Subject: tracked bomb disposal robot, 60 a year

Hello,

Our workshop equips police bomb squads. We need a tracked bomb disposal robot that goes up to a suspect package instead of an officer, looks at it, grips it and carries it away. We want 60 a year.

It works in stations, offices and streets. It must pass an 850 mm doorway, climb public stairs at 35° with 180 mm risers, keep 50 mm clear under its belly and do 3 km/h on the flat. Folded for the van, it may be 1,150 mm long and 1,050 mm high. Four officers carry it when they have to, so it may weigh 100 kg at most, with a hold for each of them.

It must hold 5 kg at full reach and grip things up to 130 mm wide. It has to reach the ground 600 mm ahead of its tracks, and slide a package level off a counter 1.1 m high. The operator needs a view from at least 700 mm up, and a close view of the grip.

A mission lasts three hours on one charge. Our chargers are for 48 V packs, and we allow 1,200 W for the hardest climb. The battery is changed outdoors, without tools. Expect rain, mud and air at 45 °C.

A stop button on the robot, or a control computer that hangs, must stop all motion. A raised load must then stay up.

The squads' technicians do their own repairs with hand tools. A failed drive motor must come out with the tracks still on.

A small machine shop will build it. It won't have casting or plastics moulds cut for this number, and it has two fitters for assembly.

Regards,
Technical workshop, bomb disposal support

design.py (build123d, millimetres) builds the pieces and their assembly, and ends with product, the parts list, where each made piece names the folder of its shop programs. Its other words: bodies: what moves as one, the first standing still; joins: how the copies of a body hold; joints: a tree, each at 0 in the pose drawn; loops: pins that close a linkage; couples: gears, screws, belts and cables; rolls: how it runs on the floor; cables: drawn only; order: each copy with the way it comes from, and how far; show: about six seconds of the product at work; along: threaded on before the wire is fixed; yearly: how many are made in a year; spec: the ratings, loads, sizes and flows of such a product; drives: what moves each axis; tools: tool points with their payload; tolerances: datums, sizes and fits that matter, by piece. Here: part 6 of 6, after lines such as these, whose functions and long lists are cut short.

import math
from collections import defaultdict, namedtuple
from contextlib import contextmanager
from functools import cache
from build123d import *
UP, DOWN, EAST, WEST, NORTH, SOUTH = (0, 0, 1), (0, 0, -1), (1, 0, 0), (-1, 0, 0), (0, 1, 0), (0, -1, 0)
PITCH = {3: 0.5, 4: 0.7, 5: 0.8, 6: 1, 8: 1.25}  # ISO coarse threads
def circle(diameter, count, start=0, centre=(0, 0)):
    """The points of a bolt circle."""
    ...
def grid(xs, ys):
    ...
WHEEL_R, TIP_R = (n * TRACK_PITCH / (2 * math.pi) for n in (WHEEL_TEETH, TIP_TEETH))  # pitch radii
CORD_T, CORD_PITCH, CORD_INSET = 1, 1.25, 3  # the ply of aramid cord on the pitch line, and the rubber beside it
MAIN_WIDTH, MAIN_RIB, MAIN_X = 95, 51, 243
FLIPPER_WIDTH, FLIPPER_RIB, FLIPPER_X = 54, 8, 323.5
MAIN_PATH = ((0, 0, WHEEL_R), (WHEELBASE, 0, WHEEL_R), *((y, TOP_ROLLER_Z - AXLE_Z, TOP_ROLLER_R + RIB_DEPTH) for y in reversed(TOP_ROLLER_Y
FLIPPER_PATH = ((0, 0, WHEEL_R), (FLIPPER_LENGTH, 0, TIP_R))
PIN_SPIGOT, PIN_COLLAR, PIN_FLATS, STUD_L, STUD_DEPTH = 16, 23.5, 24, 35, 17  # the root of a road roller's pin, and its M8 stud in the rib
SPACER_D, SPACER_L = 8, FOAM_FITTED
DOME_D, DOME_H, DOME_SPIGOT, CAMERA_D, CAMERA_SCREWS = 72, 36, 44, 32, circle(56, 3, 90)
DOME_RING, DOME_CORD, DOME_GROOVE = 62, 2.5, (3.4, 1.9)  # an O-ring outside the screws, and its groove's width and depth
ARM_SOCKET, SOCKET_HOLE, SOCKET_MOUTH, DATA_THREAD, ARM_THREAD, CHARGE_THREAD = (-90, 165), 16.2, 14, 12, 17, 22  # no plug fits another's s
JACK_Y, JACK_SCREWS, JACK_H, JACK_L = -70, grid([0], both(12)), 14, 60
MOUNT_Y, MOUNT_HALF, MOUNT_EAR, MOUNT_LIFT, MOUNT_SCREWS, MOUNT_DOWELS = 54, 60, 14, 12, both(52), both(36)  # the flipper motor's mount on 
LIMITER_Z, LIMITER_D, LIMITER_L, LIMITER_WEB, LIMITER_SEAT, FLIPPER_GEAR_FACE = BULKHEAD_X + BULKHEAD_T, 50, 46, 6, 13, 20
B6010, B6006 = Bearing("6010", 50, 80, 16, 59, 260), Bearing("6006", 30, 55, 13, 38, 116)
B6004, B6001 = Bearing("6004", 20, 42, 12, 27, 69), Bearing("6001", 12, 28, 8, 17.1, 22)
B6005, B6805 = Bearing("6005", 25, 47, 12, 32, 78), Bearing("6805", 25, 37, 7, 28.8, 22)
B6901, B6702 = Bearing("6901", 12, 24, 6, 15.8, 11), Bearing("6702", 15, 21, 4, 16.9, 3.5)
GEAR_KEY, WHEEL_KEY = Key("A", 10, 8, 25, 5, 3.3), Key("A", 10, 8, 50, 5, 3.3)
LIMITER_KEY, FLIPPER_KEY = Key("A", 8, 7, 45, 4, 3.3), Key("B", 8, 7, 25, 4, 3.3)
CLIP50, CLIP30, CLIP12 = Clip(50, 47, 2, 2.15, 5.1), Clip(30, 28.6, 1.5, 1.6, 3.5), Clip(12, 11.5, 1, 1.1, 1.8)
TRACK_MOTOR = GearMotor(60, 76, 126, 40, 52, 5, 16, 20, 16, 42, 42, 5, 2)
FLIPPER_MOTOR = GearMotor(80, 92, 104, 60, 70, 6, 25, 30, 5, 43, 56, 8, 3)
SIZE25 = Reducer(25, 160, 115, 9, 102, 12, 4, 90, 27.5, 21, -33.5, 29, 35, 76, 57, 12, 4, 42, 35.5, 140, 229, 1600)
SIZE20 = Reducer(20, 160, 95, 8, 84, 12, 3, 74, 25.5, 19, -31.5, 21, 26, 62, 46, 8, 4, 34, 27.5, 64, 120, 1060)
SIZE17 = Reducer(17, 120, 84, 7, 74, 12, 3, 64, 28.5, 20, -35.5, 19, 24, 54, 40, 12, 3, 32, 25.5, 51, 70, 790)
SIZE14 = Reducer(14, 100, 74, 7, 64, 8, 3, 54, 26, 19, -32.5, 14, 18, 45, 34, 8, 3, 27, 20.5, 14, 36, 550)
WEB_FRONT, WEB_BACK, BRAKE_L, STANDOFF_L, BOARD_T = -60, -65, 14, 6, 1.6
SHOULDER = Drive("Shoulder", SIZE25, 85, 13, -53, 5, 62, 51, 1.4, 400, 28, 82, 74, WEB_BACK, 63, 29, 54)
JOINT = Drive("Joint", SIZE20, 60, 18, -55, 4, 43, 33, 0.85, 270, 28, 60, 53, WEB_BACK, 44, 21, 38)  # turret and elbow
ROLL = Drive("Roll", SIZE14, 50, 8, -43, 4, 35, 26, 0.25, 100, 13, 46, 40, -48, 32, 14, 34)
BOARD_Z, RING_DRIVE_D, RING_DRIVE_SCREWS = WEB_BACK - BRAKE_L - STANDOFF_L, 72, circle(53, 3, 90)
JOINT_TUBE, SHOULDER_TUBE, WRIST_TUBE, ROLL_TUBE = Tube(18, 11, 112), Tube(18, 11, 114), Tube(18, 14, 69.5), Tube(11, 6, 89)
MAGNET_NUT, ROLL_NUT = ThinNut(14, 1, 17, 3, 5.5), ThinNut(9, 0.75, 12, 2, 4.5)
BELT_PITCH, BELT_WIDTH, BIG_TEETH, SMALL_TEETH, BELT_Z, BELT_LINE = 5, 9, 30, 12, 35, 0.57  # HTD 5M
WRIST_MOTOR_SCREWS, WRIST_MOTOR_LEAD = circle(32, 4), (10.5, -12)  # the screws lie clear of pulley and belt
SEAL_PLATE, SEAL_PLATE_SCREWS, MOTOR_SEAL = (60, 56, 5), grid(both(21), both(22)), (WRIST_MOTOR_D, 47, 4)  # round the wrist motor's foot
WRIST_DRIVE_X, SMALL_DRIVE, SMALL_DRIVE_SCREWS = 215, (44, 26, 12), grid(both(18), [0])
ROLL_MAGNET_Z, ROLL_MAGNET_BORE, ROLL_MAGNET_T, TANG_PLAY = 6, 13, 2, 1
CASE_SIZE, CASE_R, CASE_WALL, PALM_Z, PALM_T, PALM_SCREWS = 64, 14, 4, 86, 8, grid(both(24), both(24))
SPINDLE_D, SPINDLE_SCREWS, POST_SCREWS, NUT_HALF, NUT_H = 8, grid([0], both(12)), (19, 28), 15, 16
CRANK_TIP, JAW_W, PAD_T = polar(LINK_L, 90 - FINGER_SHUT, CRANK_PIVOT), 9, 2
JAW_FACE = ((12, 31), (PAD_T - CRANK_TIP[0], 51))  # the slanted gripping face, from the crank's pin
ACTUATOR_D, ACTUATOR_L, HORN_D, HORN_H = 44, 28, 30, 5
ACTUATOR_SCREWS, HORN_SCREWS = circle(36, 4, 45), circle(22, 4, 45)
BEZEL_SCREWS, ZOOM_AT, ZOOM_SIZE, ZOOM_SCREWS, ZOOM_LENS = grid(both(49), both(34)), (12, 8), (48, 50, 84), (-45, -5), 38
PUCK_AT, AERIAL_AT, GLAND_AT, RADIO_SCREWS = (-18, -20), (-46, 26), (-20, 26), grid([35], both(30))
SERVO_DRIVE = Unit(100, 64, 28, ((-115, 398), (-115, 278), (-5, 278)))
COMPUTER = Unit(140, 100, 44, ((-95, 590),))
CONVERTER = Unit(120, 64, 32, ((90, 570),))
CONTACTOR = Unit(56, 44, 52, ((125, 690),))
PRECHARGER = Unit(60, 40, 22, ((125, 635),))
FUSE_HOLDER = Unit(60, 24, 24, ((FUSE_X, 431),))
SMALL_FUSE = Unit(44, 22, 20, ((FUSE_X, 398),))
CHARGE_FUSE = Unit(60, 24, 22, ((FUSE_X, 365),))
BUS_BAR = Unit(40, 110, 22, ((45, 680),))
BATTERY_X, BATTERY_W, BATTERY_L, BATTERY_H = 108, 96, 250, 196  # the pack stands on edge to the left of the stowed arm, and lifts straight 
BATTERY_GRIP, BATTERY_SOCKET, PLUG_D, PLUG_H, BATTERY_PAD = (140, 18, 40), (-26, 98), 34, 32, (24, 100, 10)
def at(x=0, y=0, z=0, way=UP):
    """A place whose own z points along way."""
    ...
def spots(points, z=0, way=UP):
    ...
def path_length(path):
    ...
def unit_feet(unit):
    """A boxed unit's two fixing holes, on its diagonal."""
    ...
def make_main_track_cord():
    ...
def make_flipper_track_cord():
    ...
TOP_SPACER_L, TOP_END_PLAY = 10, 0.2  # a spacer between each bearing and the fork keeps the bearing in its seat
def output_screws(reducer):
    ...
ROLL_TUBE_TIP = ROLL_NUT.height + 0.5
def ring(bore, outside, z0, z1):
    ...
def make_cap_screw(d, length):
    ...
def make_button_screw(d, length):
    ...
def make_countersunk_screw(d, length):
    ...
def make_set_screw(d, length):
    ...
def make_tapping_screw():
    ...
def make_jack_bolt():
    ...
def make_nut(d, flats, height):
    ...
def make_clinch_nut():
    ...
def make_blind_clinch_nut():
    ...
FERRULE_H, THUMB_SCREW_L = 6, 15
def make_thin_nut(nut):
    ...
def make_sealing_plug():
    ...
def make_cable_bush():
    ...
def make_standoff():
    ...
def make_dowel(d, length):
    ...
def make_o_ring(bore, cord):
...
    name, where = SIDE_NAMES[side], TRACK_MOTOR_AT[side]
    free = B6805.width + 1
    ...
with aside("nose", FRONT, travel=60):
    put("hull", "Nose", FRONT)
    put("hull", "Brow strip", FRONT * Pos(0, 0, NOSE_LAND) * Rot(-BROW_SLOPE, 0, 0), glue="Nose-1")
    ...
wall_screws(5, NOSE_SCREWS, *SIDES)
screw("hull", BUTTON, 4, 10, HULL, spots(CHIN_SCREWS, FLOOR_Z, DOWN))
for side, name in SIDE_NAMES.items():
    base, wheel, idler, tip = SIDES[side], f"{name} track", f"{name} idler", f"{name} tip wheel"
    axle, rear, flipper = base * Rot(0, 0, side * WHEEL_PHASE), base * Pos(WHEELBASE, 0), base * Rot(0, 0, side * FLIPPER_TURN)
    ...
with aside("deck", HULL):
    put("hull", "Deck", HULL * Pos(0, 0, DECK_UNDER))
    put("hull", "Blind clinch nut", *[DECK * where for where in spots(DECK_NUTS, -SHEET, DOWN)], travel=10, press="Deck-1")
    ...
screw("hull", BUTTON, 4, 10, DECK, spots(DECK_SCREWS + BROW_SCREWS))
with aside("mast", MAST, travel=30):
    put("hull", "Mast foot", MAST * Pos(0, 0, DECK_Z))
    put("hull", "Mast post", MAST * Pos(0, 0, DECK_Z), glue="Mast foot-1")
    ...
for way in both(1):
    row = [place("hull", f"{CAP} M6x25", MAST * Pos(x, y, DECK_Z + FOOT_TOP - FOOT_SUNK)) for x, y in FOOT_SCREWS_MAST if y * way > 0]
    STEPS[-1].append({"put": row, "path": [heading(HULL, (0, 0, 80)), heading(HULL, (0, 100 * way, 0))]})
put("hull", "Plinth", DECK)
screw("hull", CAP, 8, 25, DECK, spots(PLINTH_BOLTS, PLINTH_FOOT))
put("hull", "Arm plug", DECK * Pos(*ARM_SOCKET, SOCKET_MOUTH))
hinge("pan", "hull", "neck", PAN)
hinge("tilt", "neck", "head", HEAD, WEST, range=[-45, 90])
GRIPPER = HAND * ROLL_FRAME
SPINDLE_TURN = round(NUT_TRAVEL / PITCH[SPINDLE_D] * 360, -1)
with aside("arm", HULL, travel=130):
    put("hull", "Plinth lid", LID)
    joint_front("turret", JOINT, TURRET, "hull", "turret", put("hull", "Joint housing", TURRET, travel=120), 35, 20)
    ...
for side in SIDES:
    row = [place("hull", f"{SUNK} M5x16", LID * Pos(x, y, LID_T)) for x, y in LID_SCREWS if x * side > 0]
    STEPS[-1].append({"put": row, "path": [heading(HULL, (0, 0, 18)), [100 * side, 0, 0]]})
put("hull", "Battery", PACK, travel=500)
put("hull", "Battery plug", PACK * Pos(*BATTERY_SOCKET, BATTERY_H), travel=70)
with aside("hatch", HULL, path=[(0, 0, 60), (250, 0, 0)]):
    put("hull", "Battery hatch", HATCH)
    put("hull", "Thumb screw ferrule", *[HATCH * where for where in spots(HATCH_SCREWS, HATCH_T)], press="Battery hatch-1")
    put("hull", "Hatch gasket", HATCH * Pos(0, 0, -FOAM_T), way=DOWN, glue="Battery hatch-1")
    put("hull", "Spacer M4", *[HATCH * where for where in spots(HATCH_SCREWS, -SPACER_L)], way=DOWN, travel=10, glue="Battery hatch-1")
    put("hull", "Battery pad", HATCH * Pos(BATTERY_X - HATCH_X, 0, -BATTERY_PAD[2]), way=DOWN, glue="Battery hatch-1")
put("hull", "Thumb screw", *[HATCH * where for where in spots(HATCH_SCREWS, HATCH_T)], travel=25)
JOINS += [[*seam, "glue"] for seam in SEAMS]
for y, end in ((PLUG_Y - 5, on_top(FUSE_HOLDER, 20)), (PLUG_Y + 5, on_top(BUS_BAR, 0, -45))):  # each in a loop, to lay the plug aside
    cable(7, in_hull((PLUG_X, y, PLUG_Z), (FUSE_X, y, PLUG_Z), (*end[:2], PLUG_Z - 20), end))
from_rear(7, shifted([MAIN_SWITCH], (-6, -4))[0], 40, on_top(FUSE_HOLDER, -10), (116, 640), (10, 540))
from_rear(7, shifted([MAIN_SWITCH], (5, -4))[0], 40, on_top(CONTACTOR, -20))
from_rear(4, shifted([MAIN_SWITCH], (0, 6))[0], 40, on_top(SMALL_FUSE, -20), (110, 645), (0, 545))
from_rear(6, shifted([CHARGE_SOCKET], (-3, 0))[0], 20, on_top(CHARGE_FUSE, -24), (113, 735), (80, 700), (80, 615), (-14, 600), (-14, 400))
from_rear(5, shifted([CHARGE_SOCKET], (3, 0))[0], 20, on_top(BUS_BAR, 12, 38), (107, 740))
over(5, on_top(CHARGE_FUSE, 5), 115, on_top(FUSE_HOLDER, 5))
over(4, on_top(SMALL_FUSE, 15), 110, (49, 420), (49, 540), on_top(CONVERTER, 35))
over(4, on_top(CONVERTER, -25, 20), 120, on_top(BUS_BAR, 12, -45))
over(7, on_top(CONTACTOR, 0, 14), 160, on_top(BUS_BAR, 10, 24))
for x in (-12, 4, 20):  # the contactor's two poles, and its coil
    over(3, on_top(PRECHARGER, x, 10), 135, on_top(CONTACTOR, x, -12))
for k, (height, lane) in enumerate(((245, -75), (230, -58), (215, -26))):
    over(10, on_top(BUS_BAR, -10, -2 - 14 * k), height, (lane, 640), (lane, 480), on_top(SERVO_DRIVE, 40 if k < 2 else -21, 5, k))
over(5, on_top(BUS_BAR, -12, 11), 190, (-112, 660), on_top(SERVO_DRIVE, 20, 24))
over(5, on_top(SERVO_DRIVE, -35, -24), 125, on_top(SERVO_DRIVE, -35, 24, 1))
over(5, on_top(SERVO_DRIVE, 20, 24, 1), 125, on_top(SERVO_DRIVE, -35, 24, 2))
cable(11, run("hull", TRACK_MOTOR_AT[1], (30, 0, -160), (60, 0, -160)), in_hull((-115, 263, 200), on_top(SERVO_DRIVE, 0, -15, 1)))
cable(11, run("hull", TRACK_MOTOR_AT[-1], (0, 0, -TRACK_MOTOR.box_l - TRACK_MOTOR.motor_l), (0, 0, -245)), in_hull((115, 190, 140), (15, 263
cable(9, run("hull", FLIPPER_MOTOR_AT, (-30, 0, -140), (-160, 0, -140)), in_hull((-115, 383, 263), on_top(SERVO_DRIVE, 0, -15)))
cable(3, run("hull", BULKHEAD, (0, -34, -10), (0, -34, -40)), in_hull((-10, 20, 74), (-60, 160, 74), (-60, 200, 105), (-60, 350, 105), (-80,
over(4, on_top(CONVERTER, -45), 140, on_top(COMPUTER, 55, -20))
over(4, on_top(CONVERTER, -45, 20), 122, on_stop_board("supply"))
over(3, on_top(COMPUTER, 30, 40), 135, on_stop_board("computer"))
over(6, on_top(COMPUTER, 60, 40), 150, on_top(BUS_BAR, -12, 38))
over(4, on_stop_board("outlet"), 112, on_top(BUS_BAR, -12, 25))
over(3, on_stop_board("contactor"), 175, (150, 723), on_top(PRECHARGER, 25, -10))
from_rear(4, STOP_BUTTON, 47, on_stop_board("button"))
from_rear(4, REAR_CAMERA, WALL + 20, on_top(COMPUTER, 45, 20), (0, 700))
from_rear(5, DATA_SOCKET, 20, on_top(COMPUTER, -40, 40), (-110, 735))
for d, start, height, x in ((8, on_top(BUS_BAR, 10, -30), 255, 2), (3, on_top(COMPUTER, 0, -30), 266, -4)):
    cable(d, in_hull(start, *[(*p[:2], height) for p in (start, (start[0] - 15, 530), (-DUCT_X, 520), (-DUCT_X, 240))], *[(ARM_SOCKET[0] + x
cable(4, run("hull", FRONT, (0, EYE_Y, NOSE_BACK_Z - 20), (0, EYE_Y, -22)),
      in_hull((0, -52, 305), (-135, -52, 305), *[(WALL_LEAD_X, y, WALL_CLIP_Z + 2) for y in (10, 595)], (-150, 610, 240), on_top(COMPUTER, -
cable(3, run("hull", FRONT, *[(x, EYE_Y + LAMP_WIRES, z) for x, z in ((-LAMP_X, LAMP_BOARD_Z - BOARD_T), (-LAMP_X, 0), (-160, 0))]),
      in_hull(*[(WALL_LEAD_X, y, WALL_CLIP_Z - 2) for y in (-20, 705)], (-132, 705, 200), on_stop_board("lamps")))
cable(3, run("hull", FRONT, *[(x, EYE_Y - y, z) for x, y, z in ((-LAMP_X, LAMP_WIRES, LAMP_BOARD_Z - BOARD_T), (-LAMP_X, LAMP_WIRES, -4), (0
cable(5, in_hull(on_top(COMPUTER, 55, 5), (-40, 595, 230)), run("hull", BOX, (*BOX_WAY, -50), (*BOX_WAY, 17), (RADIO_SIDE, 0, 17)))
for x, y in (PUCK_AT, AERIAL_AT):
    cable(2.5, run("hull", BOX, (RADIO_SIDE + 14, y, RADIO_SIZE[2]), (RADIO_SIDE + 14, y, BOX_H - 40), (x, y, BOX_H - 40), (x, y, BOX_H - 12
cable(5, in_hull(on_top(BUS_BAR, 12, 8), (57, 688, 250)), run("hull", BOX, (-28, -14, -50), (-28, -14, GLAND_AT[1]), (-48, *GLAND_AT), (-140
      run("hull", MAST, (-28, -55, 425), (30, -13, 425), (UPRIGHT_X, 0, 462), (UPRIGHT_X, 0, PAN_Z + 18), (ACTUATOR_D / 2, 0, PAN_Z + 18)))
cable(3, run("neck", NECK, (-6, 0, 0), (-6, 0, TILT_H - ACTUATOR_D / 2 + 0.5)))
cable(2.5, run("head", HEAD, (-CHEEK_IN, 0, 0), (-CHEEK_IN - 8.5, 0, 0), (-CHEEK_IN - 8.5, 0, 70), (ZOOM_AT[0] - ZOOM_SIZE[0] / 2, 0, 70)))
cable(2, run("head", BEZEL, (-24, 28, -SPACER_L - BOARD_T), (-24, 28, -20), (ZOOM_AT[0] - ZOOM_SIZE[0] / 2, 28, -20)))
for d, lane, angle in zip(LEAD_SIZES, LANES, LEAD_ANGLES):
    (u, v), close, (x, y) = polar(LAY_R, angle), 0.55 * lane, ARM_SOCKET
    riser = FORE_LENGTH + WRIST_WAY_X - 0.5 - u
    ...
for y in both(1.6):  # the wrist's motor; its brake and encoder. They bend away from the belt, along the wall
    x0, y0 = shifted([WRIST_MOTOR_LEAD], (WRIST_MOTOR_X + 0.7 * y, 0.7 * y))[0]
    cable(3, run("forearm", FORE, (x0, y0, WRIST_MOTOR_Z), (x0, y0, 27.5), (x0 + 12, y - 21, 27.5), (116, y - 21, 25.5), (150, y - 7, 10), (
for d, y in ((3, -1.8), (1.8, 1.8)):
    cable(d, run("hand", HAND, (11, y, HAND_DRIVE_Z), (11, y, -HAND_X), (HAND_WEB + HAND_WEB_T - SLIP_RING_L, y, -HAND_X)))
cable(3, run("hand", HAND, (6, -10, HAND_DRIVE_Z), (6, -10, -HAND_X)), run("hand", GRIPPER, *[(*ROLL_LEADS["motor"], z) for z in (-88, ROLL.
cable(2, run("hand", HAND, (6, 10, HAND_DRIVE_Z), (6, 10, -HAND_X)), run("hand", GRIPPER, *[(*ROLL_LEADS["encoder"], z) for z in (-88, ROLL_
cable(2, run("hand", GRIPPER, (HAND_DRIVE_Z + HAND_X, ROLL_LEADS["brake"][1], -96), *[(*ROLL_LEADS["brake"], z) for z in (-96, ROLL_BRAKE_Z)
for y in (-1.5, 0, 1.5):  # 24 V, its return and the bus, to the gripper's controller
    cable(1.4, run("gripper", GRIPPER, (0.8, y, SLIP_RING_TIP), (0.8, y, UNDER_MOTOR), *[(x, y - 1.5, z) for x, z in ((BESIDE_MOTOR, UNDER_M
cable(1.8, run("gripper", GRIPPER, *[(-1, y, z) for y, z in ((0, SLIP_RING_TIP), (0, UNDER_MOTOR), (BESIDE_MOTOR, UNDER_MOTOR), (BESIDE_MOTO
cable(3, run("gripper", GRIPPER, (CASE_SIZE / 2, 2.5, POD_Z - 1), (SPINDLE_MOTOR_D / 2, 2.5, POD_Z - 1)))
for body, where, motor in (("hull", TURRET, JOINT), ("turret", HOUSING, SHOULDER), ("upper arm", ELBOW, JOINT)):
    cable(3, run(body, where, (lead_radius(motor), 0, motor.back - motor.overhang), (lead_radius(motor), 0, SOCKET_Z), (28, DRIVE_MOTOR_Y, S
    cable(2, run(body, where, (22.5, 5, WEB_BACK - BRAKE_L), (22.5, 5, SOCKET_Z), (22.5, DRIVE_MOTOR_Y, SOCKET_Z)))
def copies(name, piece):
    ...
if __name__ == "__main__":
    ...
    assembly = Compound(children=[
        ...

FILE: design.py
        *copies("Track motor", make_gear_motor(TRACK_MOTOR)),  # Track motor
        *copies("Track motor shaft", make_gear_motor_shaft(TRACK_MOTOR)),  # Track motor shaft
        *copies("Circlip 50", make_circlip(CLIP50)),  # Circlip 50
        *copies("Circlip 12", make_circlip(CLIP12)),  # Circlip 12
        *copies("Drive camera", make_drive_camera()),  # Drive camera
        *copies("Stop button", make_stop_button()),  # Stop button
        *copies("Panel nut M22", ring(22, 29, 0, 6)),  # Panel nut M22
        *copies("Main switch", make_main_switch()),  # Main switch
        *copies("Data socket", make_socket(DATA_THREAD)),  # Data socket
        *copies("Charge socket", make_socket(CHARGE_THREAD)),  # Charge socket
        *copies("Arm socket", make_socket(ARM_THREAD)),  # Arm socket
        *copies("Data socket cap", make_socket_cap(DATA_THREAD)),  # Data socket cap
        *copies("Charge socket cap", make_socket_cap(CHARGE_THREAD)),  # Charge socket cap
        *copies("Breather", make_breather()),  # Breather
        *copies("Arm plug", make_arm_plug()),  # Arm plug
        *copies("Panel nut M16", make_nut(16, 19, 4)),  # Panel nut M16
        *copies("Stop contacts", make_stop_contacts()),  # Stop contacts
        *copies("O-ring 62", make_o_ring(DOME_RING, DOME_CORD)),  # O-ring 62
        *copies("Dome glass", ring(0, CAMERA_D, 0, 3)),  # Dome glass
        *copies("Lamp lens", make_lamp_lens()),  # Lamp lens
        *copies("Key 8x7x25", make_key(FLIPPER_KEY)),  # Key 8x7x25
        *copies("Washer M6", ring(6.4, 12, 0, 1.6)),  # Washer M6
        *copies("Nut M6", make_nut(6, 10, 5.2)),  # Nut M6
        *copies("Jack bolt", make_jack_bolt()),  # Jack bolt
        *copies("Bearing 6004 inner ring", make_inner_ring(B6004)),  # Bearing 6004 inner ring
        *copies("Bearing 6004 outer ring", make_outer_ring(B6004)),  # Bearing 6004 outer ring
        *copies("Key 10x8x50", make_key(WHEEL_KEY)),  # Key 10x8x50
        *copies("Clinch nut", make_clinch_nut()),  # Clinch nut
        *copies("Bearing 6001 inner ring", make_inner_ring(B6001)),  # Bearing 6001 inner ring
        *copies("Bearing 6001 outer ring", make_outer_ring(B6001)),  # Bearing 6001 outer ring
        *copies("Shim ring", ring(12, 18, 0, 1)),  # Shim ring
        *copies("Main track cord", make_main_track_cord()),  # Main track cord
        *copies("Flipper track cord", make_flipper_track_cord()),  # Flipper track cord
        *copies("Blind clinch nut", make_blind_clinch_nut()),  # Blind clinch nut
        *copies("Radio", make_radio()),  # Radio
        *copies("Puck antenna", make_puck_antenna()),  # Puck antenna
        *copies("Panel nut M12", make_nut(12, 15, 4)),  # Panel nut M12
        *copies("Stub aerial", make_stub_aerial()),  # Stub aerial
        *copies("Cable gland", make_gland()),  # Cable gland
        *copies("Washer M4", ring(4.3, 9, 0, 0.8)),  # Washer M4
        *copies("Cable bush", make_cable_bush()),  # Cable bush
        *copies("Camera actuator", make_actuator()),  # Camera actuator
        *copies("Camera actuator horn", make_actuator_horn()),  # Camera actuator horn
        *copies("Zoom camera", make_zoom_camera()),  # Zoom camera
        *copies("Lens window", ring(0, ZOOM_LENS, 0, 2)),  # Lens window
        *copies("Infrared board", make_infrared_board()),  # Infrared board
        *copies("Dowel 6x32", make_dowel(6, 32)),  # Dowel 6x32
        *copies("Spacer M4", ring(4.3, SPACER_D, 0, SPACER_L)),  # Spacer M4
        *copies("Joint stator", make_stator(JOINT)),  # Joint stator
        *copies("Joint rotor", make_rotor(JOINT)),  # Joint rotor
        *copies("Reducer 20 housing", make_reducer_housing(SIZE20)),  # Reducer 20 housing
        *copies("Reducer 20 output", make_reducer_output(SIZE20)),  # Reducer 20 output
        *copies("Reducer 20 input", make_reducer_input(SIZE20)),  # Reducer 20 input
        *copies("Joint brake", make_brake_body(JOINT)),  # Joint brake
        *copies("Joint brake disc", make_brake_disc(JOINT)),  # Joint brake disc
        *copies("Encoder magnet", make_encoder_magnet()),  # Encoder magnet
        *copies("Thin nut M14", make_thin_nut(MAGNET_NUT)),  # Thin nut M14
        *copies("Standoff", make_standoff()),  # Standoff
        *copies("Joint drive", make_ring_drive()),  # Joint drive
        *copies("O-ring 71", make_o_ring(71, 1.5)),  # O-ring 71
        *copies("Sealing plug", make_sealing_plug()),  # Sealing plug
        *copies("Shoulder stator", make_stator(SHOULDER)),  # Shoulder stator
        *copies("Shoulder rotor", make_rotor(SHOULDER)),  # Shoulder rotor
        *copies("Reducer 25 housing", make_reducer_housing(SIZE25)),  # Reducer 25 housing
        *copies("Reducer 25 output", make_reducer_output(SIZE25)),  # Reducer 25 output
        *copies("Reducer 25 input", make_reducer_input(SIZE25)),  # Reducer 25 input
        *copies("Shoulder brake", make_brake_body(SHOULDER)),  # Shoulder brake
        *copies("Shoulder brake disc", make_brake_disc(SHOULDER)),  # Shoulder brake disc
        *copies("Reducer 17 housing", make_reducer_housing(SIZE17)),  # Reducer 17 housing
        *copies("Reducer 17 output", make_reducer_output(SIZE17)),  # Reducer 17 output
        *copies("Reducer 17 input", make_reducer_input(SIZE17)),  # Reducer 17 input
        *copies("Wrist motor", make_wrist_motor()),  # Wrist motor
        *copies("Wrist motor shaft", make_wrist_motor_shaft()),  # Wrist motor shaft
        *copies("Motor seal", make_shaft_seal(*MOTOR_SEAL)),  # Motor seal
        *copies("Motor pulley", make_motor_pulley()),  # Motor pulley
        *copies("Wrist belt", make_wrist_belt()),  # Wrist belt
        *copies("Small drive", make_small_drive()),  # Small drive

        *copies("Slip ring", make_slip_ring()),  # Slip ring
        *copies("Slip ring rotor", make_slip_ring_rotor()),  # Slip ring rotor
        *copies("Roll encoder", make_roll_encoder()),  # Roll encoder
        *copies("Roll magnet", ring(ROLL_MAGNET_BORE, 24, 0, ROLL_MAGNET_T)),  # Roll magnet
        *copies("Thin nut M9", make_thin_nut(ROLL_NUT)),  # Thin nut M9
        *copies("Roll brake", make_roll_brake()),  # Roll brake
        *copies("Roll brake disc", make_brake_disc(ROLL)),  # Roll brake disc
        *copies("Roll stator", make_stator(ROLL)),  # Roll stator
        *copies("Roll rotor", make_rotor(ROLL)),  # Roll rotor
        *copies("Reducer 14 housing", make_reducer_housing(SIZE14)),  # Reducer 14 housing
        *copies("Reducer 14 output", make_reducer_output(SIZE14)),  # Reducer 14 output
        *copies("Reducer 14 input", make_reducer_input(SIZE14)),  # Reducer 14 input
        *copies("Gripper camera", make_gripper_camera()),  # Gripper camera
        *copies("Gripper controller", make_gripper_controller()),  # Gripper controller
        *copies("Spindle drive", make_spindle_drive()),  # Spindle drive
        *copies("Spindle", make_spindle()),  # Spindle
        *copies("Dowel 4x20", make_dowel(4, 20)),  # Dowel 4x20
        *copies("Button screw M3x6", make_button_screw(3, 6)),  # Button screw M3x6
        *copies("Button screw M3x8", make_button_screw(3, 8)),  # Button screw M3x8
        *copies("Button screw M3x10", make_button_screw(3, 10)),  # Button screw M3x10
        *copies("Button screw M4x10", make_button_screw(4, 10)),  # Button screw M4x10
        *copies("Button screw M4x12", make_button_screw(4, 12)),  # Button screw M4x12
        *copies("Button screw M4x16", make_button_screw(4, 16)),  # Button screw M4x16
        *copies("Button screw M5x8", make_button_screw(5, 8)),  # Button screw M5x8
        *copies("Button screw M5x10", make_button_screw(5, 10)),  # Button screw M5x10
        *copies("Button screw M5x16", make_button_screw(5, 16)),  # Button screw M5x16
        *copies("Button screw M5x20", make_button_screw(5, 20)),  # Button screw M5x20
        *copies("Button screw M6x12", make_button_screw(6, 12)),  # Button screw M6x12
        *copies("Cap screw M3x5", make_cap_screw(3, 5)),  # Cap screw M3x5
        *copies("Cap screw M3x6", make_cap_screw(3, 6)),  # Cap screw M3x6
        *copies("Cap screw M3x8", make_cap_screw(3, 8)),  # Cap screw M3x8
        *copies("Cap screw M3x10", make_cap_screw(3, 10)),  # Cap screw M3x10
        *copies("Cap screw M3x12", make_cap_screw(3, 12)),  # Cap screw M3x12
        *copies("Cap screw M3x16", make_cap_screw(3, 16)),  # Cap screw M3x16
        *copies("Cap screw M3x20", make_cap_screw(3, 20)),  # Cap screw M3x20
        *copies("Cap screw M3x35", make_cap_screw(3, 35)),  # Cap screw M3x35
        *copies("Cap screw M4x12", make_cap_screw(4, 12)),  # Cap screw M4x12
        *copies("Cap screw M4x16", make_cap_screw(4, 16)),  # Cap screw M4x16
        *copies("Cap screw M4x50", make_cap_screw(4, 50)),  # Cap screw M4x50
        *copies("Cap screw M5x12", make_cap_screw(5, 12)),  # Cap screw M5x12
        *copies("Cap screw M5x16", make_cap_screw(5, 16)),  # Cap screw M5x16
        *copies("Cap screw M5x30", make_cap_screw(5, 30)),  # Cap screw M5x30
        *copies("Cap screw M6x16", make_cap_screw(6, 16)),  # Cap screw M6x16
        *copies("Cap screw M6x20", make_cap_screw(6, 20)),  # Cap screw M6x20
        *copies("Cap screw M6x25", make_cap_screw(6, 25)),  # Cap screw M6x25
        *copies("Cap screw M6x55", make_cap_screw(6, 55)),  # Cap screw M6x55
        *copies("Cap screw M8x25", make_cap_screw(8, 25)),  # Cap screw M8x25
        *copies("Cap screw M8x30", make_cap_screw(8, 30)),  # Cap screw M8x30
        *copies("Countersunk screw M3x12", make_countersunk_screw(3, 12)),  # Countersunk screw M3x12
        *copies("Countersunk screw M4x12", make_countersunk_screw(4, 12)),  # Countersunk screw M4x12
        *copies("Countersunk screw M5x16", make_countersunk_screw(5, 16)),  # Countersunk screw M5x16
        *copies("Countersunk screw M6x12", make_countersunk_screw(6, 12)),  # Countersunk screw M6x12
        *copies("Countersunk screw M6x20", make_countersunk_screw(6, 20)),  # Countersunk screw M6x20
        *copies("Countersunk screw M6x80", make_countersunk_screw(6, 80)),  # Countersunk screw M6x80
        *copies("Set screw M3x4", make_set_screw(3, 4)),  # Set screw M3x4
        *copies("Set screw M6x40", make_set_screw(6, 40)),  # Set screw M6x40
        *copies("Tapping screw", make_tapping_screw()),  # Tapping screw
    ])

ALLOY, HARD_ALLOY, SHEET_ALLOY, STEEL, GEAR_STEEL = "aluminium 6061-T6", "aluminium 7075-T6", "aluminium 5052-H32", "steel C45", "case-hardening steel 16MnCr5"
BLACK, GREY = "#1d1e21 paint", "#55575a paint"
MADE = {
    (ALLOY, BLACK): "Floor, Left side plate, Right side plate, Rear panel, Nose, Camera dome, Bearing carrier, Drive hub, Idler hub, Wheel drum, Disc spacer, Idler slide, Jack block, Flipper plate, Hub cap, "
                    "Plinth, Plinth lid, Joint housing, Joint cap, Turret ring, Shoulder housing, Upper arm, Forearm, Motor seal plate, Hand, Gripper case, Palm, "
                    "Mast foot, Mast post, Mast upright, Lower mast bar, Upper mast bar, Camera bezel",
    (ALLOY, GREY): "Sprocket disc, Wheel guard",
    (ALLOY, "aluminium"): "Cross beam, Mast beam, Floor rib, Gear case, Track motor plate, Flipper bulkhead, Flipper motor mount, Pinion bridge, Shoulder rotor sleeve, Joint rotor sleeve, Roll rotor sleeve, "
                          "Joint cable tube, Shoulder cable tube, Wrist cable tube, Roll cable tube, Wrist pulley",
    (HARD_ALLOY, BLACK): "Flipper arm, Finger post, Finger crank, Finger link, Jaw",
    (HARD_ALLOY, "aluminium"): "Hollow axle, Top roller pin, Road roller pin",
    (SHEET_ALLOY, BLACK): "Deck, Battery hatch, Roller fork, Upper arm cover, Forearm cover, Hand cover, Mast bar lid",
    (SHEET_ALLOY, GREY): "Side frame",
    (GEAR_STEEL, "steel"): "Flipper shaft, Track gear, Track pinion, Flipper gear, Flipper pinion",
    (STEEL, "black zinc"): "Flipper hub, Stub axle, Tip axle, Tension bar, End washer",
    (STEEL, "blackened steel"): "Shoulder brake hub, Joint brake hub, Roll brake hub",
    ("stainless steel 304", BLACK): "Handle",
    ("copper", "copper"): "Brow strip",
    ("phosphor bronze", "bronze"): "Gripper nut",
    ("acetal (POM)", "black plastic"): "Top roller, Road roller, Tip wheel, Track skid",
    ("acrylic", "clear"): "Infrared window",
    ("PA12", "#1d1e21 plastic"): "Shoulder cover, Wrist dome, Camera neck, Camera head, Radio box, Battery tray",
    ("rubber NR", "black rubber"): "Main track, Flipper track, Main track base, Flipper track base",
    ("rubber NBR", "black rubber"): "Jaw pad, Tip pad",
    ("foam", "black rubber"): "Hatch gasket, Battery pad, Lid gasket",
    ("FR4", "green"): "Stop board, Lamp board",
}
BRIGHT_SCREWS = ("Button screw M5x10", "Cap screw M8x25")  # on the flippers' plates and at the plinth's corners
PIECES = {name: {"folder": name.lower().replace(" ", "_"), "material": material, "finish": finish} for (material, finish), names in MADE.items() for name in names.split(", ")}
PIECES |= {name: {"bought": f"{SCREWS[name.rsplit(' ', 1)[0]]} {name.split()[-1]}", "finish": "zinc steel" if name in BRIGHT_SCREWS else "blackened steel"} for name in PLACES if name.startswith(tuple(SCREWS))}
PIECES |= {name: {"bought": standard} for name, standard in {
    "Jack bolt": f"ISO4017 M6x{JACK_L}", "Nut M6": "ISO4032 M6", "Washer M6": "ISO7089 M6", "Washer M4": "ISO7089 M4",
    "Clinch nut": "CLINCH M5", "Tapping screw": "TAPPING 2.9x13", **{f"Dowel {size}": f"ISO2338 {size}" for size in ("4x10", "6x32", "6x40", "8x20")},
    "O-ring 62": "ORING 62x2.5", "O-ring 71": "ORING 71x1.5", **{f"Bearing {size.name} {part} ring": f"BEARING {size.name}" for size in (B6005, B6004, B6001, B6805, B6901) for part in ("inner", "outer")}}.items()}


def threads(places, d, depth, pitch=None, male=False):
    return [{"male": male, "d": d, "pitch": pitch or PITCH[d], "from": point(where), "to": point(where, 0, 0, -depth)} for where in places]


def buy(name, what, material, finish, grams, *tapped):
    PIECES[name] = {"bought": what, "material": material, "finish": finish, "grams": round(grams, 1)} | ({"threads": sum(tapped, [])} if tapped else {})


for name, nut, tip in (("Joint", MAGNET_NUT, at(z=-JOINT_TUBE.length, way=DOWN)), ("Shoulder", MAGNET_NUT, at(z=-SHOULDER_TUBE.length, way=DOWN)), ("Roll", ROLL_NUT, at(z=ROLL_TUBE_TIP))):
    PIECES[f"{name} cable tube"]["threads"] = threads([tip], nut.d, nut.thread, nut.pitch, male=True)
for nut, grams in ((MAGNET_NUT, 2.5), (ROLL_NUT, 1)):
    buy(f"Thin nut M{nut.d}", f"thin brass panel nut M{nut.d} x {nut.pitch}", "brass", "nickel", grams, threads([at(z=nut.height)], nut.d, nut.height, nut.pitch))
for size in (B6010, B6006, B6702):
    for part, share in (("inner", 0.35), ("outer", 0.65)):
        buy(f"Bearing {size.name} {part} ring", f"deep groove ball bearing {size.name}-2RS, {size.bore} x {size.od} x {size.width}", "bearing steel", "bright steel", share * size.grams)
for name, path, width in (("Main", MAIN_PATH, MAIN_WIDTH), ("Flipper", FLIPPER_PATH, FLIPPER_WIDTH)):
    buy(f"{name} track cord", "dipped aramid belt cord 1 mm, 900 N at break, wound endless", "aramid cord", "#c9a94a plastic", 0.0007 * path_length(path) * (width - 2 * CORD_INSET) / CORD_PITCH)
buy("Needle cup", "caged needle bearing HK3020 in its cup, 30 x 37 x 20", "case-hardened sheet steel", "bright steel", 21.5)
buy("Needles", "caged needle bearing HK3020 in its cup, 30 x 37 x 20", "bearing steel", "bright steel", 17.5)
buy("Axle seal", "rotary shaft seal 55 x 72 x 8, type A, nbr", "rubber", "black rubber", 27)
buy("Flipper shaft seal", "rotary shaft seal 30 x 37 x 4, type G, nbr", "rubber", "black rubber", 3)
buy("Motor seal", "rotary shaft seal 40 x 47 x 4, type G, nbr", "rubber", "black rubber", 4)
for clip, grams in ((CLIP50, 10.2), (CLIP30, 3.2), (CLIP12, 0.5)):
    buy(f"Circlip {clip.shaft}", f"shaft circlip DIN 471 {clip.shaft} x {clip.thick}, groove {clip.groove} x {clip.slot}", "spring steel", "blackened spring steel", grams)
    PIECES[f"Circlip {clip.shaft}"]["flexible"] = True
for size in (GEAR_KEY, WHEEL_KEY, LIMITER_KEY, FLIPPER_KEY):
    buy(f"Key {size.width}x{size.height}x{size.length}", f"parallel key DIN6885 {size.form} {size.width} x {size.height} x {size.length}, steel C45", STEEL, "bright steel", 0.0073 * size.width * size.height * size.length)
buy("Standoff", "brass board standoff M3, 6 high, with a stud of 6", "brass", "brass", 1.3, threads([at()], 3, 6, male=True), threads([at(z=STANDOFF_L)], 3, 4.5))
buy("Clinch standoff", "blind self-clinching standoff M3, 10 long, for a 4.2 hole", "zinc steel", "zinc steel", 0.9, threads([at(z=10)], 3, 4))
buy("Blind clinch nut", "self-clinching blind nut M4, steel", "zinc steel", "zinc steel", 1.5, threads([at(z=8)], 4, 8.9))
buy("Spacer M4", "aluminium round spacer M4 x 2, plain, outside 8", "aluminium", "aluminium", 0.2)
buy("Spacer M8", f"steel round spacer M8 x {MOUNT_LIFT}, plain, outside 16", "steel", "zinc steel", 13.7)
buy("Spacer M12", f"aluminium round spacer M12 x {TOP_SPACER_L}, plain, outside 16, anodised", "aluminium", "aluminium", 2.3)
buy("Stud M8", f"threaded stud DIN 976 M8 x {STUD_L}, class 10.9", "steel", "zinc steel", 11, threads([at(z=STUD_L)], 8, STUD_L, male=True))
THUMB_SCREW = "captive panel screw M4 with knurled knob and self-clinching ferrule"
buy("Thumb screw ferrule", THUMB_SCREW, "stainless steel", "blackened steel", 4)
buy("Thumb screw", THUMB_SCREW, "stainless steel and aluminium", "black paint", 7, threads([at(z=-THUMB_SCREW_L, way=DOWN)], 4, 9, male=True))
buy("Cable clip", "nylon cable saddle with its tie, to be bonded", "pa6", "black plastic", 0.6)
buy("Shim ring", "shim ring 12 x 18 x 1, steel, DIN 988", "steel", "bright steel", 1.1)
buy("Dowel 4x20", "hardened dowel pin 4 m6 x 20, stainless, ISO 8734", "hardened stainless steel", "bright steel", 2)
buy("Sealing plug", "ribbed rubber plug for a 10 mm hole, EPDM", "rubber", "black rubber", 0.9)
buy("Cable bush", "split rubber grommet for a 10 mm hole, bore 5, EPDM", "rubber", "black rubber", 0.7)
buy("Panel nut M22", "fixing ring M22 x 1.5", "pa6", "grey plastic", 4, threads([at(z=6)], 22, 6, 1.5))
for d, grams in ((16, 5), (12, 3)):
    buy(f"Panel nut M{d}", f"panel nut M{d} x 1.5", "brass", "nickel", grams, threads([at(z=4)], d, 4, 1.5))
for name, motor, what, grams in (("Track", TRACK_MOTOR, "48 V 400 W 3000 rpm, planetary gearbox 25 to 1", 2700), ("Flipper", FLIPPER_MOTOR, "48 V 200 W 3000 rpm, planetary gearbox 200 to 1", 3400)):
    what = f"servo gear motor {what}, with 24 V spring brake and encoder"
    buy(f"{name} motor", what, "aluminium and steel", "black paint", grams, threads(spots(circle(motor.pcd, 4, 45)), motor.screw, 12))
    buy(f"{name} motor shaft", what, "alloy steel", "bright steel", 0.45 * motor.shaft ** 2)
LIMITER = "friction torque limiter 110 mm, set to 400 N m, bore 30 with two keyways"
buy("Torque limiter hub", LIMITER, "steel", "blackened steel", 820, threads([at(z=LIMITER_L)], LIMITER_D, LIMITER_L - LIMITER_NUT_Z, 1.5, True))
buy("Torque limiter nut", LIMITER, "steel", "blackened steel", 680, threads([at(z=LIMITER_NUT_L)], LIMITER_D, LIMITER_NUT_L, 1.5))
buy("Flipper encoder ring", "absolute magnetic encoder ring 30 x 56 x 8", "ferrite on aluminium", "dark grey", 45)
buy("Encoder reader", "absolute magnetic encoder read head, 17 bit, 5 V", "aluminium", "black paint", 10)
for name, unit, what, finish, grams in (
        ("Servo drive", SERVO_DRIVE, "servo drive 48 V, 15 A, 30 A peak, CAN, with brake output", "aluminium", 220),
        ("Computer", COMPUTER, "fanless control computer 12 V 25 W with CAN, Ethernet, video inputs and inertial sensor", "dark grey paint", 650),
        ("Converter", CONVERTER, "DC-DC converter 48 V to 24 V 8 A and 12 V 6 A", "aluminium", 380),
        ("Contactor", CONTACTOR, "sealed DC contactor 60 V 100 A, coil 24 V 4 W", "black plastic", 190),
        ("Precharger", PRECHARGER, "precharge controller 60 V with relay and 22 ohm 50 W resistor, 24 V input and coil output", "aluminium", 70),
        ("Charge fuse", CHARGE_FUSE, "blade fuse 58 V 15 A in a holder with a 20 A blocking diode", "black plastic", 35),
        ("Main fuse", FUSE_HOLDER, "bolt-down fuse 58 V 60 A in its holder", "black plastic", 40),
        ("Converter fuse", SMALL_FUSE, "blade fuse 58 V 10 A in its holder", "black plastic", 20),
        ("Distribution block", BUS_BAR, "distribution block 60 V 100 A with fused outlets and bus hub", "grey plastic", 130)):
    buy(name, what, "housed electronics", finish, grams, threads(spots(unit_feet(unit), 0, DOWN), 4, 8))
buy("Battery", "lithium-ion battery pack 48 V 20 Ah, 60 A, with protection board, thermistor, handle and socket", "lithium-ion cells in a case", "blue plastic", 6200,
    threads(spots([BATTERY_SOCKET], BATTERY_H), PLUG_D - 8, 16, 1.5))
buy("Battery plug", "keyed two-pole battery plug 60 V 80 A, finger-proof, with coupling ring", "pa6 and brass", "black plastic", 55, threads([at()], PLUG_D - 8, 15, 1.5, True))
buy("Drive camera", "sealed wide-angle camera 12 V 2 W, 32 mm barrel with flange", "aluminium and glass", "black paint", 75)
buy("Dome glass", "toughened glass disc 32 x 3", "glass", "clear", 6)
buy("Lamp lens", "LED collimator lens 20 mm with flange", "acrylic", "#dfe6ee plastic", 3)
STOP = "emergency stop button with twist release and two NC contacts, for a 22.3 hole"
buy("Stop button", STOP, "pa6", "red plastic", 28, threads([at()], 22, 13, 1.5, True))
buy("Stop contacts", STOP, "pa6", "grey plastic", 28)
buy("Main switch", "rotary battery switch 60 V 63 A, 22 mm panel hole", "pa6", "black plastic", 70, threads([at()], 22, 14, 1.5, True))
for name, thread, what, grams in (("Data", DATA_THREAD, "X-coded, for Ethernet", 22), ("Charge", CHARGE_THREAD, "two poles, 60 V 16 A", 36), ("Arm", ARM_THREAD, "hybrid with coax, 60 V 14 A", 30)):
    buy(f"{name} socket", f"sealed circular panel socket M{thread}, front mount, {what}", "brass", "nickel", grams, threads([at()], 16, 12, 1.5, True), threads([at(z=SOCKET_MOUTH)], thread, 8, 1))
    if name != "Arm":
        buy(f"{name} socket cap", f"sealing screw cap M{thread} x 1", "pa6", "black plastic", thread / 4, threads([at()], thread, 6, 1, True))
buy("Breather", "screw-in membrane breather M12 x 1.5 with its seal, IP68, 4 l/min at 70 mbar", "pa6", "black plastic", 2.5, threads([at()], 12, 10, 1.5, True))
buy("Arm plug", f"circular elbow plug M{ARM_THREAD}, hybrid with coax, 60 V 14 A", "zinc and pa6", "nickel", 45, threads([at()], ARM_THREAD, 6, 1, True))
for size in (SIZE25, SIZE20, SIZE17, SIZE14):
    what = f"strain wave reducer, high-torque hollow unit {size.size}, {size.ratio} to 1, {size.rated} N m, {size.peak} peak, bore {size.bore}"
    buy(f"Reducer {size.size} housing", what, "alloy steel and aluminium", "grey steel", 0.68 * size.grams)
    buy(f"Reducer {size.size} output", what, "bearing steel", "bright steel", 0.22 * size.grams, threads(spots(output_screws(size), size.out), size.out_screw, 8))
    buy(f"Reducer {size.size} input", what, "alloy steel", "bright steel", 0.1 * size.grams, threads(spots(circle(size.in_pcd, 6), size.input, DOWN), 3, 5.5))
for motor in (SHOULDER, JOINT, ROLL):
    what = f"frameless torque motor {motor.od} x {motor.stack}, bore {motor.bore}, {motor.torque} N m, 48 V, Hall sensors"
    buy(f"{motor.name} stator", what, "laminated silicon steel and copper", "copper", 0.72 * motor.grams)
    buy(f"{motor.name} rotor", what, "steel ring with neodymium magnets", "nickel", 0.28 * motor.grams)
for motor, torque, grams in ((SHOULDER, 2, 330), (JOINT, 1, 170)):
    what = f"flat spring-applied brake {torque} N m, 24 V 8 W, {motor.brake_d} x {BRAKE_L}, its disc for a hexagon hub of {motor.flats}"
    buy(f"{motor.name} brake", what, "steel and copper", "zinc steel", grams, threads(spots(RING_DRIVE_SCREWS, WEB_BACK - BRAKE_L, DOWN), 3, 7))
    buy(f"{motor.name} brake disc", what, "steel with friction lining", "dark grey", 0.13 * grams)
for name, material, finish, grams in (("Roll brake", "steel and copper", "zinc steel", 85), ("Roll brake disc", "steel with friction lining", "dark grey", 12)):
    buy(name, f"flat spring-applied brake 0.3 N m, 24 V 5 W, {ROLL.brake_d} x {BRAKE_L}, its disc for a hexagon hub of {ROLL.flats}", material, finish, grams)
buy("Roll encoder", "absolute magnetic ring encoder board 33 mm, 14 bit, 5 V", "FR4 with parts", "green", 3)
buy("Roll magnet", "absolute encoder magnet ring 13 x 24 x 2", "ferrite on aluminium", "dark grey", 3)
buy("Joint drive", "ring servo drive 72 mm, 48 V, 6 A, 15 A peak, with brake output and absolute encoder sensor", "FR4 with parts", "green", 38)

buy("Encoder magnet", "absolute encoder magnet ring 14 x 34 on a hub with a D-bore", "ferrite on aluminium", "dark grey", 10)
buy("Small drive", "servo drive 48 V, 3 A, 8 A peak, with brake output and encoder input", "housed electronics", "aluminium", 24, threads(spots(SMALL_DRIVE_SCREWS, 0, DOWN), 3, 6))
WRIST_SERVO = "sealed brushless servo motor 40 mm, IP65, 48 V 70 W, 0.22 N m, with spring brake and multi-turn encoder"
buy("Wrist motor", WRIST_SERVO, "steel and copper", "black paint", 450, threads(spots(WRIST_MOTOR_SCREWS), 3, 6))
buy("Wrist motor shaft", WRIST_SERVO, "steel", "bright steel", 8)
buy("Motor pulley", f"timing pulley HTD 5M, {SMALL_TEETH} teeth, for a 9 mm belt, bore 6", "aluminium", "aluminium", 9, threads([at(6, 0, -9, EAST)], 3, 3))
buy("Wrist belt", "timing belt HTD 800-5M-9", "rubber", "black rubber", 30)
for name, grams in (("Slip ring", 9), ("Slip ring rotor", 3)):
    buy(name, "capsule slip ring 12.5 mm, 12 ways, 2 A", "pa6 and gold contacts", "black plastic", grams)
SPINDLE_DRIVE = "lead screw gear motor, flat 43 mm motor with Hall sensors, 24 V 30 W, 1.6 N m, spindle M8 x 1.25 with thrust bearing"
buy("Spindle drive", SPINDLE_DRIVE, "steel and copper", "steel", 210, threads(spots(SPINDLE_SCREWS), 3, 6))
buy("Spindle", SPINDLE_DRIVE, "steel", "bright steel", 24, threads([at(z=SPINDLE_L)], SPINDLE_D, SPINDLE_L - PALM_T, male=True))
buy("Gripper controller", "sealed brushless motor controller 24 V 3 A, CAN, in a round case", "housed electronics", "black paint", 70)
buy("Gripper camera", "sealed bullet camera 19 mm on its foot, 12 V 2 W over coax, with LED", "aluminium and glass", "black paint", 35)
ACTUATOR = "sealed servo actuator 44 mm, 24 V 8 W, 1.5 N m, self-locking, with absolute encoder and slip ring"
buy("Camera actuator", ACTUATOR, "aluminium and steel", "black paint", 125, threads(spots(ACTUATOR_SCREWS, 0, DOWN), 3, 7))
buy("Camera actuator horn", ACTUATOR, "aluminium", "aluminium", 22, threads(spots(HORN_SCREWS, ACTUATOR_L + HORN_H), 3, 7))
buy("Zoom camera", "zoom camera block 20x, 12 V 4 W", "aluminium and glass", "black paint", 230, threads(spots(grid([0], ZOOM_SCREWS), 0, DOWN), 3, 6))
buy("Infrared board", "infrared illuminator board 12 V 3 W, 5 mm LEDs", "FR4 with parts", "#c9bf9a plastic", 24)
buy("Lens window", "coated glass window 38 x 2", "glass", "#4f7fd0 plastic", 6)
buy("Radio", "video and data radio 12 V 10 W", "housed electronics", "aluminium", 190, threads(spots(RADIO_SCREWS, 0, DOWN), 3, 7))
buy("Puck antenna", "satellite puck antenna 54 mm, stud M12", "ASA", "#d9dadc plastic", 60, threads([at()], 12, 12, 1.5, True))
buy("Stub aerial", "folding stub aerial on a spring, stud M12", "steel and rubber", "black plastic", 85, threads([at()], 12, 12, 1.5, True))
buy("Cable gland", "black cable gland M12 x 1.5, for 3.5 to 7 mm, IP68", "pa6", "black plastic", 4, threads([at()], 12, 8, 1.5, True))

# Before they are coated, floor, walls and bulkhead are screwed together, and each gear case is screwed on over a mandrel through its seat and the side plate's.
# The dowel holes are then drilled and reamed through both pieces, the blind ones are eased to a slip fit, and the pieces stay a set.
REAMED_TOGETHER = [*[["Floor", wall] for wall in ("Left side plate", "Right side plate", "Rear panel", "Flipper bulkhead")], ["Left side plate", "Gear case"], ["Right side plate", "Gear case"]]

DRIVE_ON = 300
WHEEL_TURN = round(math.degrees(DRIVE_ON / WHEEL_R))
product = {
    "name": "Tracked bomb disposal robot",
    "yearly": 60,
    "pieces": PIECES,
    "bodies": dict(BODIES),
    "joins": JOINS,
    "joints": JOINTS,
    "couples": COUPLES,
    "loops": LOOPS,
    "drives": DRIVES,
    "tools": [{"on": "Gripper case-1", "at": point(GRIPPER, 0, 0, CRANK_TIP[1] + JAW_FACE[0][1]), "payload_kg": 5}],
    "rolls": {"along": list(SOUTH), "wheels": []},
    "cables": CABLES,
    "tolerances": {"together": REAMED_TOGETHER},
    "order": STEPS[0],
    "show": [
        {"move": {"flippers": 25, "shoulder": 25, "wrist": 30, "pan": 35}, "seconds": 0.6},
        {"move": {"flippers": 0, "shoulder": 45, "wrist": 60}, "seconds": 0.5},
        {"move": {"roll": DRIVE_ON, "left track": WHEEL_TURN, "right track": WHEEL_TURN, "shoulder": 90, "elbow": 30, "wrist": 120, "pan": 0, "tilt": -15}, "seconds": 1.5},
        {"move": {"shoulder": 165, "elbow": 100, "wrist": 190, "grip": SPINDLE_TURN, "wrist roll": 90, "tilt": -25}, "seconds": 1.4},
        {"move": {"grip": 0.2 * SPINDLE_TURN}, "seconds": 0.7},
        {"move": {"shoulder": 110, "elbow": 80, "wrist": 160, "turret": 60, "pan": 45, "tilt": 10}, "seconds": 1.4},
    ],
    "spec": {"grams": 85000, "volts": 48, "watts": 1200, "run_hours": 3},
}
